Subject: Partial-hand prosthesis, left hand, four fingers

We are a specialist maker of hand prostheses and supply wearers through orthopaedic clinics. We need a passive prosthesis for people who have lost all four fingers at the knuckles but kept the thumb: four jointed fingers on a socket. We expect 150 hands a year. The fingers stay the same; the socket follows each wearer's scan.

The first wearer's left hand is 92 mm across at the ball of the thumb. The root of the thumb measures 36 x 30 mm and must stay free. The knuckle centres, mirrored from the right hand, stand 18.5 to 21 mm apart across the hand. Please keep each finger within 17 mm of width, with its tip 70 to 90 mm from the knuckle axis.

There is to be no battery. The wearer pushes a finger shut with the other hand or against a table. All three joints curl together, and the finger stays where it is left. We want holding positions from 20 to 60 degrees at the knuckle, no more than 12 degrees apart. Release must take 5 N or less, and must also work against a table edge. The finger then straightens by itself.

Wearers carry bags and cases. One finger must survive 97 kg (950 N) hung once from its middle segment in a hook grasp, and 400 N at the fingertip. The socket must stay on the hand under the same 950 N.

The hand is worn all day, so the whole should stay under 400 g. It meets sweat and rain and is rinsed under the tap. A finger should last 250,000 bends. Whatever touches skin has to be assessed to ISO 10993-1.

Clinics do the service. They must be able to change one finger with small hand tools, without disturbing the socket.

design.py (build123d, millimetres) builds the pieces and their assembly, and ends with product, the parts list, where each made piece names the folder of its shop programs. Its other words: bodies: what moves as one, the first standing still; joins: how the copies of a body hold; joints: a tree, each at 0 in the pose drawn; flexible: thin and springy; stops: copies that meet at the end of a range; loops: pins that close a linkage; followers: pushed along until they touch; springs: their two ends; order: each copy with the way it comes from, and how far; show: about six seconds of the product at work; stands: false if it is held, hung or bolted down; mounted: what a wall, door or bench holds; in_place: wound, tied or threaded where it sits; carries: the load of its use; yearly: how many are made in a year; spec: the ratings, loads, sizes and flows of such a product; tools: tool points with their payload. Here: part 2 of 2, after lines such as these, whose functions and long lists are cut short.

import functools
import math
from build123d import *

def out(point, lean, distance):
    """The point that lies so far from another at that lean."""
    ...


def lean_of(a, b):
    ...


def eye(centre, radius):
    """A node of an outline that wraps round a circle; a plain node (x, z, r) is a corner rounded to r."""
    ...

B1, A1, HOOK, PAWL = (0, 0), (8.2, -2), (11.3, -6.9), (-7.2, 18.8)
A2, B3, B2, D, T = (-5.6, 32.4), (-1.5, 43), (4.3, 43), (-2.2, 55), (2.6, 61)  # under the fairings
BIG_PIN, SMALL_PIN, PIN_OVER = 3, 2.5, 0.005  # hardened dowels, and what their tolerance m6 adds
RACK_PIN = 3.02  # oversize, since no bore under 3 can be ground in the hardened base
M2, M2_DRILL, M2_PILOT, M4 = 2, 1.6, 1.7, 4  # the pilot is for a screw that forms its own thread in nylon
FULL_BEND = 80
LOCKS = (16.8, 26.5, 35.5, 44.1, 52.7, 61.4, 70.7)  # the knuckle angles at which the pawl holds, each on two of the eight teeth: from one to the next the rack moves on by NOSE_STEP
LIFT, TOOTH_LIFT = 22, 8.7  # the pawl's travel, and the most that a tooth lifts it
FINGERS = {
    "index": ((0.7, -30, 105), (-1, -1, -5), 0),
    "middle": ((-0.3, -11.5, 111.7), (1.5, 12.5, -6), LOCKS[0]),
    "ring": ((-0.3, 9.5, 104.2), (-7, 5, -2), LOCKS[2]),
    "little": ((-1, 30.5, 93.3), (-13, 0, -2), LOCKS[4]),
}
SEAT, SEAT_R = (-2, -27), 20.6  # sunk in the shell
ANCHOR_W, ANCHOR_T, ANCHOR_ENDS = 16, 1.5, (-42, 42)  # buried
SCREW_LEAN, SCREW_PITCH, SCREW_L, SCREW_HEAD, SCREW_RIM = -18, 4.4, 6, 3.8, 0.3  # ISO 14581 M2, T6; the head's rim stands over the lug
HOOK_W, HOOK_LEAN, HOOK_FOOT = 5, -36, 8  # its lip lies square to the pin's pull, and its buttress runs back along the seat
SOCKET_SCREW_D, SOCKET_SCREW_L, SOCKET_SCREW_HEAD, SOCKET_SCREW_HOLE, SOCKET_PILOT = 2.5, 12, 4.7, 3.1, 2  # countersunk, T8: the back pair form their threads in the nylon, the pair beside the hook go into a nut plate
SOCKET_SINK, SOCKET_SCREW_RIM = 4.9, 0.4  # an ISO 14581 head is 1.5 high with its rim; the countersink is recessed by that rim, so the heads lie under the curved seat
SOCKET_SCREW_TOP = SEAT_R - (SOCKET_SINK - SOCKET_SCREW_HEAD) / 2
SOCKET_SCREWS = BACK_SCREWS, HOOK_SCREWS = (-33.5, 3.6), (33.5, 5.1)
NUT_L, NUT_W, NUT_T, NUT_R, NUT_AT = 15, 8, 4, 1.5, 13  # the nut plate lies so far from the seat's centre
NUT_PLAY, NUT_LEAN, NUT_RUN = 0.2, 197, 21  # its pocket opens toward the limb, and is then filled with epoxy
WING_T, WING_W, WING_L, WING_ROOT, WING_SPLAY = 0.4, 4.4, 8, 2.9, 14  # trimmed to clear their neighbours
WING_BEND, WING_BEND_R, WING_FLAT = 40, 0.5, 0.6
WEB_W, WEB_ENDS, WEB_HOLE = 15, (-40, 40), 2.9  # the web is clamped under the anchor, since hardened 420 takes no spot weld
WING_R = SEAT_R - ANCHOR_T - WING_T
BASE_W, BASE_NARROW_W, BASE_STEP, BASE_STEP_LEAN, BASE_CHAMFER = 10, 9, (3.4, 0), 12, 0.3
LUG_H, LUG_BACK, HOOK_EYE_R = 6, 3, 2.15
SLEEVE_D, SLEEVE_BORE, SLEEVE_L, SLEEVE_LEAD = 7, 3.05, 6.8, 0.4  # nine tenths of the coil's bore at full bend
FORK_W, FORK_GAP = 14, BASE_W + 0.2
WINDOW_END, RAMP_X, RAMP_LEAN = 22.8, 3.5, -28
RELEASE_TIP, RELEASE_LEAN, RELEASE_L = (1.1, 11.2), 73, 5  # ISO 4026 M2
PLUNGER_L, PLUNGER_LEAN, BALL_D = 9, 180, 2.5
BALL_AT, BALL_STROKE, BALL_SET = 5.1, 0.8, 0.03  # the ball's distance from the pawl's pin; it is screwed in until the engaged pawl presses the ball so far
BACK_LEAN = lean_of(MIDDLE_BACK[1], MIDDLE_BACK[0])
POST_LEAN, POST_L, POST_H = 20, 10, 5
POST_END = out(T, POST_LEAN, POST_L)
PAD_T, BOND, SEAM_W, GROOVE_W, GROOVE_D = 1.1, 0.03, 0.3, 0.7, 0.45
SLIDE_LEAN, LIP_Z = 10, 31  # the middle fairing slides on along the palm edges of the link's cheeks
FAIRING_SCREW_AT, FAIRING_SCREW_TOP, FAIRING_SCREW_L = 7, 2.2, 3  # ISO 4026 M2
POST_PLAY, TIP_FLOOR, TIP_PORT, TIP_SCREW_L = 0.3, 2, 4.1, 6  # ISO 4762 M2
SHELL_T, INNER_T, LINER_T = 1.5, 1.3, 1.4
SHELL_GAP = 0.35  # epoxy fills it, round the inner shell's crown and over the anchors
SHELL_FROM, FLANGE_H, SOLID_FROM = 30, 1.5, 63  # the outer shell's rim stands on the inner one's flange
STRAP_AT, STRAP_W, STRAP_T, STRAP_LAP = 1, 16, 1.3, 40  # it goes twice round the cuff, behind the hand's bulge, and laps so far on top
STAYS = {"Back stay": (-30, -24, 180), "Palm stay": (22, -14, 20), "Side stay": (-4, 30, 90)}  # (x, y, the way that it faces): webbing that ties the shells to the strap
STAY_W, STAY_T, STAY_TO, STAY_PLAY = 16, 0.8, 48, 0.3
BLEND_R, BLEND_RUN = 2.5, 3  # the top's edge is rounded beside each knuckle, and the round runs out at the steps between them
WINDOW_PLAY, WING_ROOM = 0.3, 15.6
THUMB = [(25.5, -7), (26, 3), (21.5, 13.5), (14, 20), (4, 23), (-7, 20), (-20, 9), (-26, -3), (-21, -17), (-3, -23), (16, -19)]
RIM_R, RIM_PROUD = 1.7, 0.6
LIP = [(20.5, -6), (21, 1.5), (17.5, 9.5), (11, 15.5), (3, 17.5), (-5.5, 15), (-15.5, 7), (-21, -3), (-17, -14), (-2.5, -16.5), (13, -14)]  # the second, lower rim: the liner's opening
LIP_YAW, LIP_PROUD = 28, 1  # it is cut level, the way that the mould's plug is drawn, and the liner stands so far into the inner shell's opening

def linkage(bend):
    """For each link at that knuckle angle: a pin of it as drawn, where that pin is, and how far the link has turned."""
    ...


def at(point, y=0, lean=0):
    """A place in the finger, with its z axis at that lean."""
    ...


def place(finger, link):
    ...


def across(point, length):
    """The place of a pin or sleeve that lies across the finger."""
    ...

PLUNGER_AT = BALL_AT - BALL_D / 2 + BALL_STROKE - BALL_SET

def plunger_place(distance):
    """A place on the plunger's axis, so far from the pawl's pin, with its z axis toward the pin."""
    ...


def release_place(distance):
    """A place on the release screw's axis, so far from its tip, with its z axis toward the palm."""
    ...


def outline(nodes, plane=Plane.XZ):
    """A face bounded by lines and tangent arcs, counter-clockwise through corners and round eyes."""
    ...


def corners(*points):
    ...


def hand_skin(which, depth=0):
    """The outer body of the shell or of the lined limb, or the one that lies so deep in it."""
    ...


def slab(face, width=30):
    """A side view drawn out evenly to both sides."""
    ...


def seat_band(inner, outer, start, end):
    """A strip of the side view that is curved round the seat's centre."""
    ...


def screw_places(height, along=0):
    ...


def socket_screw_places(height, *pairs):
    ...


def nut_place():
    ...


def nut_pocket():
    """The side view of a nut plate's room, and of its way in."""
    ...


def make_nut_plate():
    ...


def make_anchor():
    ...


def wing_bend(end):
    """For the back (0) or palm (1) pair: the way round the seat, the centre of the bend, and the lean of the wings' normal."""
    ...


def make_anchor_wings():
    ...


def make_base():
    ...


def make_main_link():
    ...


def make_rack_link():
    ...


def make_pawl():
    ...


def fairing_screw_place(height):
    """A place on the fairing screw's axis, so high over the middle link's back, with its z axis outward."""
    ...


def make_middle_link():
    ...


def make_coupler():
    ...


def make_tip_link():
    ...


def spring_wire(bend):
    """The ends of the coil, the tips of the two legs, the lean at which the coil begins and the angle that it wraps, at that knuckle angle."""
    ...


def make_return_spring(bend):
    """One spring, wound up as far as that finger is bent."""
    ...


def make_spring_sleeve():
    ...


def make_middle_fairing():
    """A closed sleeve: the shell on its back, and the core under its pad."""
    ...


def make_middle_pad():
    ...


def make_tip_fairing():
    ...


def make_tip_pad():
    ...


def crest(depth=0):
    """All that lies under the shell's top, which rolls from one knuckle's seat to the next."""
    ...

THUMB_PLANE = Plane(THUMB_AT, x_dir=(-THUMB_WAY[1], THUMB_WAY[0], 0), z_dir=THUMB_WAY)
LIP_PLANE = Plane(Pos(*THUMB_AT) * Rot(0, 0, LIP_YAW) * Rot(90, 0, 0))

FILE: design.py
def thumb_edge(plane, points, wider=0):
    return Edge.make_spline([plane.from_local_coords(out((0, 0), lean_of((0, 0), p), math.hypot(*p) + wider)) for p in points], periodic=True)


def thumb_hole(plane, points, wider=0, length=50):
    return Solid.extrude(Face(Wire([thumb_edge(plane, points, wider)])).moved(Location(plane.z_dir * -22)), plane.z_dir * length)


def thumb_rim():
    """The rolled bead round the thumb opening."""
    wall, edge = max(hand_skin("shell", -RIM_PROUD).faces(), key=lambda face: face.area), thumb_edge(THUMB_PLANE, THUMB)
    hits = [wall.find_intersection_points(Axis(edge @ (k / 28) + THUMB_PLANE.z_dir * 30, -THUMB_PLANE.z_dir))[0][0] for k in range(28)]
    path = Edge.make_spline(hits, periodic=True)
    across_path = lambda u: Plane(path @ u, x_dir=THUMB_PLANE.z_dir - (path % u) * (path % u).dot(THUMB_PLANE.z_dir), z_dir=path % u) * Wire.make_circle(RIM_R)
    rings = [across_path(k / 40) for k in range(40)]
    halves = [Solid.make_loft(rings[:21]), Solid.make_loft(rings[20:] + rings[:1])]
    return Solid(Shell([max(half.faces(), key=lambda face: face.area) for half in halves]))


def under_wings(height):
    """The side view of what lies under an anchor's wings, up to that height over their underside."""
    ends = []
    for end in (0, 1):
        way, centre, normal = wing_bend(end)
        ends.append([eye(centre, WING_BEND_R + height), (*out(out(centre, normal, WING_BEND_R + height), normal + 90 * way, WING_L + 0.9), 0)])
    (back_knee, back_tip), (palm_knee, palm_tip) = ends
    return outline([palm_tip, palm_knee, eye(SEAT, WING_R + height), back_knee, back_tip, (0, -30, 0)])


def over_wings():
    """The side view of what the inner shell leaves free for an anchor, its wings and their bed."""
    bed = under_wings(0)
    (back_x, _, back_z), (palm_x, _, palm_z) = (bed.vertices().group_by(Axis.X)[end].sort_by(Axis.Z)[-1] for end in (0, -1))
    return outline(corners((-30, back_z), (back_x + 1, back_z), (-9, -12), (6, -12), (palm_x - 1, palm_z), (30, palm_z), (30, 0), (-30, 0)))


def anchor_rebate(finger):
    """The room for an anchor's plate, and all that lies upright under it."""
    crown = Edge.make_three_point_arc(*(out(SEAT, lean, SEAT_R + SHELL_GAP) for lean in (ANCHOR_ENDS[0] - 1, 0, ANCHOR_ENDS[1] + 1)))
    lid = Face.extrude(Pos(0, -ANCHOR_W / 2 - SHELL_GAP, 0) * (Plane.XZ * crown), (0, ANCHOR_W + 2 * SHELL_GAP, 0))
    return Solid.extrude(place(finger, "base") * lid, (0, 0, -12))


def finger_windows(finger):
    """The openings for the wide and the narrow part of a base; the shell comes down upright over a tilted anchor."""
    _, lean, _ = FINGERS[finger][1]
    toe = out(out(SEAT, SCREW_LEAN, SEAT_R), SCREW_LEAN + 90, -LUG_BACK - WINDOW_PLAY)
    for end, width in ((out(BASE_STEP, 180, 6), BASE_W), (out(HOOK, 90 - lean, HOOK_EYE_R + WINDOW_PLAY), BASE_NARROW_W)):
        side = outline(corners(out(toe, SCREW_LEAN, -3), out(end, -lean, -8), out(end, -lean, 12), out(toe, SCREW_LEAN, 12)))
        yield place(finger, "base") * slab(side, width + 2 * WINDOW_PLAY)


def blend(edge, faces):
    """What a round takes off the edge between two faces."""
    count, sections = round(edge.length / 2), []
    for k in range(count + 1):
        point, radius = edge @ (k / count), BLEND_R * min(1, 0.1 + min(k, count - k) * edge.length / count / BLEND_RUN)
        a, b = (face.normal_at(point) for face in faces)
        centre = point - (a + b) * radius / (1 + a.dot(b))
        arc = [centre + way.normalized() * (radius + 0.1) for way in (a, a + b, b)]
        sections.append(Wire([Edge.make_three_point_arc(*arc), *Wire.make_polygon([arc[-1], arc[-1] + b, point + a + b, arc[0] + a, arc[0]], close=False).edges()]))
    return Solid.make_loft(sections)


def make_outer_shell():
    """It closes over the rims and screws of the anchors."""
    body = hand_skin("shell") & crest()
    wall, *tops = body.faces().filter_by(lambda face: face.bounding_box().max.Z > SOLID_FROM).sort_by(SortBy.AREA, reverse=True)
    with BuildPart() as shell:
        add(body)
        for top in tops[:len(FINGERS)]:
            for edge in top.edges().filter_by(lambda edge: edge in wall.edges() and edge.length > 2 * BLEND_RUN):
                add(blend(edge, (wall, top)), mode=Mode.SUBTRACT)
        add(hand_skin("shell", SHELL_T) & crest(SHELL_T), mode=Mode.SUBTRACT)
        split(bisect_by=Plane.XY.offset(SHELL_FROM + FLANGE_H))
        for finger in FINGERS:
            for room in (anchor_rebate(finger), *finger_windows(finger)):
                add(room, mode=Mode.SUBTRACT)
            extrude(place(finger, "base") * under_wings(WING_T + SHELL_GAP), WING_ROOM / 2 + SHELL_GAP, both=True, mode=Mode.SUBTRACT)
        add(thumb_hole(THUMB_PLANE, THUMB), mode=Mode.SUBTRACT)
        add(thumb_rim())
    return shell.part


def stay_lane(name, play=0):
    """The upright strip of space in which a stay crosses the wall."""
    x, y, facing = STAYS[name]
    return Pos(x, y) * Rot(0, 0, facing) * Solid.make_box(32, STAY_W + 2 * play, STAY_TO - STRAP_AT, Plane((-16, -STAY_W / 2 - play, STRAP_AT)))


def inner_body():
    """The inner shell as the liner finds it, once the nut plates are potted. Its crown is solid, and its flange has a slot for each stay."""
    plate = seat_band(SEAT_R - ANCHOR_T - SHELL_GAP, SEAT_R + 2, ANCHOR_ENDS[0] - 1, ANCHOR_ENDS[1] + 1)
    with BuildPart() as shell:
        add(hand_skin("shell").split(Plane.XY.offset(SHELL_FROM + FLANGE_H), Keep.BOTTOM))
        for name in STAYS:
            add(hand_skin("limb", -INNER_T - STAY_T - STAY_PLAY) & stay_lane(name, STAY_PLAY), mode=Mode.SUBTRACT)
        add(hand_skin("limb", -INNER_T).split(Plane.XY.offset(SOLID_FROM), Keep.BOTTOM))
        add((hand_skin("shell", SHELL_T + SHELL_GAP) & crest(SHELL_T + SHELL_GAP)).split(Plane.XY.offset(SOLID_FROM)))
        split(bisect_by=Plane.XY.offset(SHELL_FROM))
        for finger in FINGERS:
            here = place(finger, "base")
            extrude(here * plate, ANCHOR_W / 2 + SHELL_GAP, both=True, mode=Mode.SUBTRACT)
            extrude(here * over_wings(), WING_ROOM / 2, both=True, mode=Mode.SUBTRACT)
            extrude(here * under_wings(0), WING_ROOM / 2, both=True)
        add(hand_skin("limb", -BOND), mode=Mode.SUBTRACT)
        add(thumb_hole(LIP_PLANE, LIP, LIP_PROUD), mode=Mode.SUBTRACT)
    return shell.part


def make_inner_shell():
    with BuildPart() as shell:
        add(inner_body())
        for finger in FINGERS:
            here = place(finger, "base")
            with Locations(*(here * spot for spot in socket_screw_places(SOCKET_SCREW_TOP, BACK_SCREWS))):
                Hole(SOCKET_PILOT / 2, SOCKET_SCREW_L + 1)
            with Locations(*(here * spot for spot in socket_screw_places(SOCKET_SCREW_TOP, HOOK_SCREWS))):
                Hole(WEB_HOLE / 2, SOCKET_SCREW_L)
            extrude(here * nut_pocket(), NUT_L / 2 + NUT_PLAY, both=True, mode=Mode.SUBTRACT)
    return shell.part


def make_liner():
    with BuildPart() as liner:
        add(hand_skin("limb"))
        add(hand_skin("limb", LINER_T), mode=Mode.SUBTRACT)
        split(bisect_by=Plane.XY)
        add(thumb_hole(LIP_PLANE, LIP), mode=Mode.SUBTRACT)
    return liner.part


# ---------------------------------------------------------------- bought pieces

def make_stay(name):
    """A length of webbing: glued between the shells, and sewn to the strap's first turn."""
    with BuildPart() as stay:
        add(hand_skin("limb", -INNER_T - STAY_T) & stay_lane(name))
        add(hand_skin("limb", -INNER_T), mode=Mode.SUBTRACT)
    return stay.part


def make_wrist_strap():
    """Two turns of a hook-and-loop band, with the stays between them; its end laps on the back of the wrist."""
    turns = 2 * STRAP_T + STAY_T
    with BuildPart() as strap:
        add(hand_skin("limb", -turns - STRAP_T) & Solid.make_box(30, STRAP_LAP, 30, Plane((-45, -35, 0))))
        add(hand_skin("limb", -turns))
        add(hand_skin("limb"), mode=Mode.SUBTRACT)
        split(bisect_by=Plane.XY.offset(STRAP_AT))
        split(bisect_by=Plane.XY.offset(STRAP_AT + STRAP_W), keep=Keep.BOTTOM)
        for name in STAYS:
            add(make_stay(name), mode=Mode.SUBTRACT)
    return strap.part


def make_dowel(diameter, length):
    with BuildPart() as pin:
        Cylinder((diameter + PIN_OVER) / 2, length, align=(Align.CENTER, Align.CENTER, Align.MIN))
        chamfer(pin.edges().filter_by(GeomType.CIRCLE), diameter / 10)
    return pin.part


def make_set_screw(length):
    with BuildPart() as screw:
        Cylinder(M2 / 2, length, align=(Align.CENTER, Align.CENTER, Align.MAX))
        chamfer(screw.edges().filter_by(GeomType.CIRCLE).sort_by(Axis.Z)[0], 0.24)
        with BuildSketch():
            RegularPolygon(0.45, 6, major_radius=False)
        extrude(amount=-1.5, mode=Mode.SUBTRACT)
    return screw.part


def make_tip_screw():
    with BuildPart() as screw:
        Cylinder(M2 / 2, TIP_SCREW_L, align=(Align.CENTER, Align.CENTER, Align.MAX))
        Cylinder(SCREW_HEAD / 2, M2, align=(Align.CENTER, Align.CENTER, Align.MIN))
        with BuildSketch(Plane.XY.offset(M2)):
            RegularPolygon(0.75, 6, major_radius=False)
        extrude(amount=-1.1, mode=Mode.SUBTRACT)
    return screw.part


def make_countersunk_screw(diameter, length, head, rim):
    with BuildPart() as screw:
        Cylinder(diameter / 2, length, align=(Align.CENTER, Align.CENTER, Align.MAX))
        Cylinder(head / 2, rim, align=(Align.CENTER, Align.CENTER, Align.MAX))
        with Locations((0, 0, -rim)):
            Cone(diameter / 2, head / 2, (head - diameter) / 2, align=(Align.CENTER, Align.CENTER, Align.MAX))
        with BuildSketch():
            Circle(0.32 * diameter)
            with PolarLocations(0.33 * diameter, 6):
                Circle(0.1 * diameter)
        extrude(amount=-0.35 * diameter, mode=Mode.SUBTRACT)
    return screw.part


def make_plunger():
    with BuildPart() as body:
        Cylinder(M4 / 2, PLUNGER_L, align=(Align.CENTER, Align.CENTER, Align.MAX))
        chamfer(body.edges().filter_by(GeomType.CIRCLE), 0.3)
        Hole(BALL_D / 2 + 0.03, 2.6)
        with Locations((0, 0, -PLUNGER_L)):
            Box(0.6, M4, 1.6, mode=Mode.SUBTRACT)
    return body.part


def make_plunger_ball():
    with BuildPart() as ball:
        Sphere(BALL_D / 2)
    return ball.part


# Each pin: the link that it is fast in, its place, its diameter and length
PINS = {"Knuckle pin": [("main", B1)], "Rack pin": [("base", A1)], "Link pin": [("middle", A2), ("middle", B3), ("middle", T)], "Hook pin": [("base", HOOK)],
        "Pawl pin": [("main", PAWL)], "Coupler pin": [("main", B2), ("tip", D)]}
PIN_SIZES = {"Knuckle pin": (BIG_PIN, FORK_W), "Rack pin": (RACK_PIN, BASE_NARROW_W), "Link pin": (BIG_PIN, 8), "Hook pin": (SMALL_PIN, BASE_NARROW_W), "Pawl pin": (SMALL_PIN, 12), "Coupler pin": (SMALL_PIN, 5)}
DOWEL = "ISO8734 {} dowel pin, m6, hardened C1", "stainless steel 420"
PIN_KINDS = {"Rack pin": ("oversize dowel pin {}, hardened and ground", "stainless steel 420"), "Coupler pin": ("short dowel pin {}, m6, hardened", "stainless steel 420"),
             "Hook pin": ("plain dowel pin {}, m6, hardened", "stainless steel 420")}


def on_each(link, piece, *spots):
    return [place(finger, link) * spot * piece for finger in FINGERS for spot in spots or [Pos()]]


def pins(name):
    pin = make_dowel(*PIN_SIZES[name])
    return [place(finger, link) * across(point, PIN_SIZES[name][1]) * pin for finger in FINGERS for link, point in PINS[name]]

if __name__ == "__main__":
    assembly = Compound(children=[
        Pos() * make_outer_shell(),  # Outer shell-1
        Pos() * make_inner_shell(),  # Inner shell-1
        Pos() * make_liner(),  # Liner-1
        Pos() * make_wrist_strap(),  # Wrist strap-1
        Pos() * make_stay("Back stay"),  # Back stay-1
        Pos() * make_stay("Palm stay"),  # Palm stay-1
        Pos() * make_stay("Side stay"),  # Side stay-1
        *on_each("base", make_anchor()),  # Anchor
        *on_each("base", make_anchor_wings()),  # Anchor wings
        *on_each("base", make_countersunk_screw(SOCKET_SCREW_D, SOCKET_SCREW_L, SOCKET_SCREW_HEAD, SOCKET_SCREW_RIM), *socket_screw_places(SOCKET_SCREW_TOP, BACK_SCREWS)),  # Socket screw
        *on_each("base", make_countersunk_screw(SOCKET_SCREW_D, SOCKET_SCREW_L, SOCKET_SCREW_HEAD, SOCKET_SCREW_RIM), *socket_screw_places(SOCKET_SCREW_TOP, HOOK_SCREWS)),  # Hook screw
        *on_each("base", make_nut_plate(), nut_place()),  # Nut plate
        *on_each("base", make_base()),  # Base
        *on_each("base", make_countersunk_screw(M2, SCREW_L, SCREW_HEAD, SCREW_RIM), *screw_places(LUG_H + SCREW_RIM)),  # Anchor screw
        *on_each("base", make_spring_sleeve(), across(B1, SLEEVE_L)),  # Spring sleeve
        place("index", "base") * make_return_spring(FINGERS["index"][2]),  # Index spring-1
        place("middle", "base") * make_return_spring(FINGERS["middle"][2]),  # Middle spring-1
        place("ring", "base") * make_return_spring(FINGERS["ring"][2]),  # Ring spring-1
        place("little", "base") * make_return_spring(FINGERS["little"][2]),  # Little spring-1
        *on_each("main", make_main_link()),  # Main link
        *on_each("main", make_pawl()),  # Pawl
        *on_each("main", make_plunger(), plunger_place(PLUNGER_AT)),  # Plunger
        *on_each("main", make_plunger_ball(), plunger_place(BALL_AT)),  # Plunger ball
        *on_each("rack", make_rack_link()),  # Rack link
        *on_each("rack", make_set_screw(RELEASE_L), release_place(RELEASE_L)),  # Release screw
        *on_each("middle", make_middle_link()),  # Middle link
        *on_each("middle", make_middle_fairing()),  # Middle fairing
        *on_each("middle", make_middle_pad()),  # Middle pad
        *on_each("middle", make_set_screw(FAIRING_SCREW_L), fairing_screw_place(FAIRING_SCREW_TOP)),  # Fairing screw
        *on_each("coupler", make_coupler()),  # Coupler
        *on_each("tip", make_tip_link()),  # Tip link
        *on_each("tip", make_tip_fairing()),  # Tip fairing
        *on_each("tip", make_tip_pad()),  # Tip pad
        *on_each("tip", make_tip_screw(), at(out(POST_END, POST_LEAN, TIP_FLOOR), 0, POST_LEAN)),  # Tip screw
        *pins("Knuckle pin"),  # Knuckle pin
        *pins("Rack pin"),  # Rack pin
        *pins("Link pin"),  # Link pin
        *pins("Hook pin"),  # Hook pin
        *pins("Pawl pin"),  # Pawl pin
        *pins("Coupler pin"),  # Coupler pin
    ])


# ---------------------------------------------------------------- product

def made(name, material, finish, **more):
    return {name: {"folder": name.lower().replace(" ", "_"), "material": material, "finish": finish, **more}}


def bought_pin(name):
    (kind, material), (diameter, length) = PIN_KINDS.get(name, DOWEL), PIN_SIZES[name]
    return {"bought": kind.format(f"{diameter:g}x{length}"), "material": material, "finish": PIN_TINT, "grams": round(0.0077 * math.pi * diameter**2 / 4 * length, 2)}


def spot(finger, link, point, y=0):
    return list((place(finger, link) * at(point, y)).position)


def way(finger, link, lean=None, length=1):
    """A direction of that link in the product's frame: at that lean, or else along the pins."""
    here = place(finger, link)
    there = here * (Pos(0, length, 0) if lean is None else at(out((0, 0), lean, length)))
    return list(there.position - here.position)


def copy(finger, piece, k=0, each=1):
    """The name of a finger's k-th copy of a piece."""
    return f"{finger.title()} spring-1" if piece == "spring" else f"{piece}-{list(FINGERS).index(finger) * each + k + 1}"


def pin_copies(finger):
    """A finger's pins by their place: the copy, and the link that it is fast in."""
    return {point: (copy(finger, name, k, len(seats)), link) for name, seats in PINS.items() for k, (link, point) in enumerate(seats)}


LINKS = {"main": ["Main link", "Plunger"], "rack": ["Rack link", "Release screw"], "middle": ["Middle link", "Middle fairing", "Middle pad", "Fairing screw"],
         "coupler": ["Coupler"], "tip": ["Tip link", "Tip fairing", "Tip pad", "Tip screw"], "pawl": ["Pawl"], "ball": ["Plunger ball"], "base": ["Base"]}


def bodies(finger):
    return {f"{finger} {link}": [copy(finger, piece) for piece in pieces] + [pin for pin, seat in pin_copies(finger).values() if seat == link]
            for link, pieces in LINKS.items() if link != "base"}


def joins(finger):
    # Anchor and wings are screwed down on their bed in wet epoxy, which also fills the room round them under the outer shell.
    # A retaining compound is wicked in at each pin's ends once its running bore is oiled. It seals the bare bores against sweat, and alone holds a knuckle or pawl pin with 500 N
    # where the scatter leaves it no press. The pins of the middle and tip joints are only bonded, and the fairings shut them in.
    # Plunger, release screw, anchor screws and tip screw take a weak thread locker, which a key still turns.
    c = functools.partial(copy, finger)
    return [*([pin, c(LINKS[link][0]), "press" if point in (B1, A1, PAWL) else "glue"] for point, (pin, link) in pin_copies(finger).items()),
            [c("Anchor wings"), c("Anchor"), "glue"], [c("Anchor wings"), "Inner shell-1", "glue"], [c("Nut plate"), "Inner shell-1", "glue"],
            [c("Plunger"), c("Main link"), "glue"], [c("Release screw"), c("Rack link"), "glue"], [c("Tip screw"), c("Tip link"), "glue"],
            *([c("Anchor screw", k, 2), c("Anchor"), "glue"] for k in (0, 1)),
            [c("Middle pad"), c("Middle fairing"), "overmould"], [c("Tip pad"), c("Tip fairing"), "overmould"]]


def joints(finger):
    bend = FINGERS[finger][2]

    def hinge(name, on, moves, pin):
        angle = lambda k: linkage(k)[moves][2] - linkage(k)[on][2]
        return {"name": f"{finger} {name}", "type": "hinge", "on": "socket" if on == "base" else f"{finger} {on}", "moves": f"{finger} {moves}",
                "at": spot(finger, moves, pin), "axis": way(finger, "base"), "range": [angle(k) - angle(bend) for k in (0, FULL_BEND)]}

    return [{**hinge("knuckle", "base", "main", B1), "holds_by": [copy(finger, "Pawl"), copy(finger, "Rack link")]},
            hinge("middle joint", "main", "middle", B3), hinge("tip joint", "middle", "tip", T),
            hinge("rack pivot", "base", "rack", A1), hinge("coupler pivot", "main", "coupler", B2),
            {"name": f"{finger} pawl pivot", "type": "hinge", "on": f"{finger} main", "moves": f"{finger} pawl", "at": spot(finger, "main", PAWL), "axis": way(finger, "base", length=-1), "range": [0, LIFT]},
            {"name": f"{finger} detent", "type": "slide", "on": f"{finger} main", "moves": f"{finger} ball", "at": spot(finger, "main", out(PAWL, PLUNGER_LEAN, BALL_AT)),
             "axis": way(finger, "main", PLUNGER_LEAN - 180), "range": [BALL_SET - BALL_STROKE, BALL_SET]}]


def loops(finger):
    return [{"between": [f"{finger} {a}", f"{finger} {b}"], "at": spot(finger, a, pin), "axis": way(finger, "base")} for a, b, pin in (("rack", "middle", A2), ("coupler", "tip", D))]


def followers(finger):
    # The plunger presses the pawl on the rack only until the cam passes the ball; from there it holds the pawl lifted
    # As the finger opens, the middle link's tail meets the dogs at 13 degrees and resets the pawl at 11, when the first lock has gone by; the upper nose then slides down the ramp.
    c = functools.partial(copy, finger)
    return [{"joint": f"{finger} pawl pivot", "between": [c("Pawl"), c("Rack link"), c("Release screw")], "toward": -1},
            {"joint": f"{finger} detent", "between": [c("Plunger ball"), c("Pawl")], "toward": 1}]


def stops(finger):
    # Both stops are flats. Straight, the middle link's tail lies on the pawl's dogs, and these on the main link; at full bend the pawl still has two degrees of lift to spare.
    c, bend = functools.partial(copy, finger), FINGERS[finger][2]
    return [{"joint": f"{finger} knuckle", "at": -bend, "between": [c("Middle link"), c("Pawl")]},
            {"joint": f"{finger} knuckle", "at": FULL_BEND - bend, "between": [c("Rack link"), c("Main link")]}]


def spring(finger):
    (base_tip, _, _, link_tip), _, _ = spring_wire(FINGERS[finger][2])
    base_end, link_end = (list((place(finger, "base") * Pos(tip)).position) for tip in (base_tip, link_tip))
    return {"copy": copy(finger, "spring"), "from": ["socket", base_end], "to": [f"{finger} main", link_end]}


def anchor_steps(finger):
    c = functools.partial(copy, finger)
    return [{"group": f"{finger} anchor", "steps": [{"put": [c("Anchor")]}, {"put": [c("Anchor wings")], "from": way(finger, "base", 180), "travel": 20}]},
            {"put": [f"@{finger} anchor"], "from": way(finger, "base", 0), "travel": 40},
            {"put": [c("Nut plate")], "path": [way(finger, "base", NUT_LEAN, NUT_RUN - NUT_T), [0, 0, -60]]},
            *({"put": [c(screw, k, 2) for k in (0, 1)], "from": way(finger, "base", lean), "travel": 20} for screw, (lean, _) in zip(("Socket screw", "Hook screw"), SOCKET_SCREWS))]


def finger_steps(finger):
    """A finger is built on the bench, slid under its hook from the palm, tipped down on the boss and screwed fast."""
    # Each pin is pushed or pressed flush by a flat ram, with 0.1 feeler blades between the fork's cheeks and the inner link; teeth, cam and pivots are then oiled.
    # A slave pin as long as the base is wide holds the coil, with its short leg on the lug. The fork slides over it folded, its bridge takes the long leg
    # and winds the spring as the base is turned up to the rack link, and the knuckle pin pushes the slave pin out.
    c = functools.partial(copy, finger)
    put = lambda link, lean, travel, *names: {"put": list(names), "from": way(finger, link, lean), "travel": travel}
    pin = lambda point: put("base", None, 14, pin_copies(finger)[point][0])
    base = [{"put": [c("Base")]}, pin(HOOK), {"group": f"{finger} coil", "steps": [{"put": [c("spring")]}, put("base", None, 8, c("Spring sleeve"))]}, put("base", 8, 20, f"@{finger} coil")]
    rack = [{"put": [c("Rack link")]}, put("rack", RELEASE_LEAN, 12, c("Release screw"))]
    steps = [{"put": [c("Main link")]}, {"group": f"{finger} rack", "steps": rack},
             {"put": [f"@{finger} rack"], "turn": {"at": spot(finger, "main", (RAMP_X, WINDOW_END)), "axis": way(finger, "base"), "angle": -6}, "path": [way(finger, "rack", 148, 45)]},
             put("main", -98, 15, c("Pawl")), pin(PAWL), put("main", PLUNGER_LEAN, 22, c("Plunger"), c("Plunger ball")),
             put("main", 40, 15, c("Coupler")), pin(B2), put("tip", 20, 15, c("Tip link")), pin(D),
             put("middle", -70, 18, c("Middle link")), pin(B3), pin(T), pin(A2),
             {"group": f"{finger} base", "steps": base}, put("main", 175, 25, f"@{finger} base"), pin(B1), pin(A1),
             {"group": f"{finger} sleeve", "steps": [{"put": [c("Middle fairing")]}, put("middle", 90, 22, c("Middle pad"))]},
             put("middle", SLIDE_LEAN, 50, f"@{finger} sleeve"), put("middle", BACK_LEAN - 90, 10, c("Fairing screw")),
             {"group": f"{finger} fingertip", "steps": [{"put": [c("Tip fairing")]}, put("tip", 80, 15, c("Tip pad"))]},
             put("tip", POST_LEAN, 20, f"@{finger} fingertip"), put("tip", POST_LEAN, 18, c("Tip screw"))]
    return [{"group": f"{finger} finger", "steps": steps},
            {"put": [f"@{finger} finger"], "turn": {"at": spot(finger, "base", HOOK), "axis": way(finger, "base"), "angle": 7},
             "path": [way(finger, "base", HOOK_LEAN + 90, 3), way(finger, "base", 0, 60)]},
            put("base", SCREW_LEAN, 8, c("Anchor screw", 0, 2), c("Anchor screw", 1, 2))]


def bent(*bends):
    return {f"{finger} knuckle": bend - FINGERS[finger][2] for finger, bend in zip(FINGERS, bends)}


PALE, OLIVE = "#c3c2b0 anodised aluminium", "#56554a anodised aluminium"
TEMPERED, PIN_TINT = "#54453f steel", "#6b4038 steel"
NYLON, SILICONE = "#232327 plastic", "#18181b rubber"

product = {
    "name": "Ratcheting partial-hand prosthesis with four fingers",
    "yearly": 150,
    "pieces": {
        **made("Outer shell", "PA12", "#0b0a0e gloss paint"),
        **made("Inner shell", "PA12", "#18181b plastic"),
        **made("Liner", "silicone", "#0e0c12 rubber"),
        **made("Anchor", "stainless steel 420", "#4f4a42 steel"),  # anchor, base, pawl and rack link are tempered low, which keeps them tough and free of rust
        **made("Anchor wings", "stainless steel 304", "stainless steel"),
        **made("Nut plate", "aluminium 7075-T6", "aluminium"),
        **made("Base", "stainless steel 420", "#8a8786 steel"),
        **made("Spring sleeve", "acetal (POM)", "black plastic"),
        **{name: piece for finger in FINGERS for name, piece in made(f"{finger.title()} spring", "stainless spring steel 301", "bronze", flexible=True).items()},
        **made("Main link", "aluminium 7075-T6", PALE),
        **made("Pawl", "stainless steel 420", TEMPERED),
        **made("Rack link", "stainless steel 420", TEMPERED),
        **made("Middle link", "aluminium 7075-T6", OLIVE),
        **made("Coupler", "stainless steel 304", "stainless steel"),
        **made("Tip link", "aluminium 7075-T6", OLIVE),
        **made("Middle fairing", "PA12", NYLON),
        **made("Tip fairing", "PA12", NYLON),
        **made("Middle pad", "silicone", SILICONE),
        **made("Tip pad", "silicone", SILICONE),
        **{name: bought_pin(name) for name in PIN_SIZES},
        "Anchor screw": {"bought": f"ISO14581 M2x{SCREW_L} A4 countersunk screw, T6", "material": "stainless steel 316", "finish": "stainless steel", "grams": 0.16,
                         "threads": [{"male": True, "d": M2, "pitch": 0.4, "from": [0, 0, -1.2], "to": [0, 0, -SCREW_L]}]},
        "Socket screw": {"bought": f"A4 countersunk screw for plastics {SOCKET_SCREW_D} x {SOCKET_SCREW_L}, thread-forming, T8", "material": "stainless steel 316", "finish": "stainless steel", "grams": 0.38,
                         "threads": [{"male": True, "d": SOCKET_SCREW_D, "pitch": -1.1, "from": [0, 0, -1.5], "to": [0, 0, -SOCKET_SCREW_L]}]},
        "Hook screw": {"bought": f"ISO14581 M{SOCKET_SCREW_D}x{SOCKET_SCREW_L} A4-80 countersunk screw, T8", "material": "stainless steel 316", "finish": "stainless steel", "grams": 0.4,
                       "threads": [{"male": True, "d": SOCKET_SCREW_D, "pitch": 0.45, "from": [0, 0, -1.5], "to": [0, 0, -SOCKET_SCREW_L]}]},
        "Wrist strap": {"bought": f"back-to-back hook-and-loop strap {STRAP_W} x 430, nylon", "material": "fabric", "finish": "black fabric", "grams": 3.5, "flexible": True},
        **{name: {"bought": f"nylon webbing {STAY_W} x {STAY_T}, 2 kN, cut to length", "material": "fabric", "finish": "black fabric", "grams": 0.5, "flexible": True} for name in STAYS},
        "Release screw": {"bought": f"ISO4026 M2x{RELEASE_L}", "material": "stainless steel 316", "finish": "stainless steel"},
        "Fairing screw": {"bought": f"A4 socket set screw M2 x {FAIRING_SCREW_L}, 0.9 hex, thread-forming in nylon", "material": "stainless steel 316", "finish": "stainless steel", "grams": 0.05,
                          "threads": [{"male": True, "d": M2, "pitch": -0.4, "from": [0, 0, 0], "to": [0, 0, -FAIRING_SCREW_L]}]},
        "Tip screw": {"bought": f"ISO4762 M2x{TIP_SCREW_L}", "material": "stainless steel 316", "finish": "stainless steel"},
        "Plunger": {"bought": (PLUNGER := "spring ball plunger M4x9, stainless with a ceramic ball, light spring 1.5 to 3.5 N, 0.8 stroke"), "material": "stainless steel 303", "finish": "stainless steel", "grams": 0.5,
                    "threads": [{"male": True, "d": M4, "pitch": 0.7, "from": [0, 0, 0], "to": [0, 0, -PLUNGER_L]}]},
        "Plunger ball": {"bought": PLUNGER, "material": "ceramic", "finish": "#2a2a2c plastic", "grams": 0.03},
    },
    "bodies": {"socket": ["Outer shell-1"], **{name: copies for finger in FINGERS for name, copies in bodies(finger).items()}},
    # The liner is moulded into the primed inner shell, and bonds to it all over. The stays are glued between the two shells, and sewn to the strap.
    "joins": [["Outer shell-1", "Inner shell-1", "glue"], ["Liner-1", "Inner shell-1", "overmould"], ["Wrist strap-1", "Liner-1", "tie"],
              *([f"{name}-1", other, how] for name in STAYS for other, how in (("Inner shell-1", "glue"), ("Wrist strap-1", "sew"))), *(join for finger in FINGERS for join in joins(finger))],
    "joints": [joint for finger in FINGERS for joint in joints(finger)],
    "loops": [loop for finger in FINGERS for loop in loops(finger)],
    "followers": [follower for finger in FINGERS for follower in followers(finger)],
    "stops": [stop for finger in FINGERS for stop in stops(finger)],
    "springs": [spring(finger) for finger in FINGERS],
    "order": [{"put": ["Inner shell-1"]}, *(step for finger in FINGERS for step in anchor_steps(finger)), {"put": ["Liner-1"], "from": [0, 0, -1], "travel": 75},
              {"put": [f"{name}-1" for name in STAYS], "in_place": "threaded"}, {"put": ["Outer shell-1"], "from": [0, 0, 1], "travel": 90}, {"put": ["Wrist strap-1"], "in_place": "wound"},
              *(step for finger in FINGERS for step in finger_steps(finger))],
    "show": [{"move": bent(*[LOCKS[-3]] * 4), "seconds": 1.8}, {"move": bent(*[LOCKS[-3]] * 4), "seconds": 0.6}, {"move": bent(*[FULL_BEND] * 4), "seconds": 0.9},
             {"move": bent(0, 0, 0, 0), "seconds": 1}, {"move": bent(*(bend for _, _, bend in FINGERS.values())), "seconds": 1.7}],
    "stands": False,
    "mounted": ["Inner shell-1"],  # it is worn: a pull goes from the shells down three stays to the strap, which sits behind the hand's bulge
    # At every lock the pawl's two noses share it between two teeth of the rack.
    # The two screws beside the hook take up to 3170 N (they yield at 4070), and their nut plate bears on the nylon with 30 MPa, or 6 under a suitcase.
    "tools": [{"on": copy("little", "Middle pad"), "at": spot("little", "middle", (9.5, 48)), "payload_kg": 97}],
    "carries": [{"on": [copy("little", "Middle pad")], "newtons": 950, "way": way("little", "middle", -90)}],
    "spec": {"grams": 290},
}
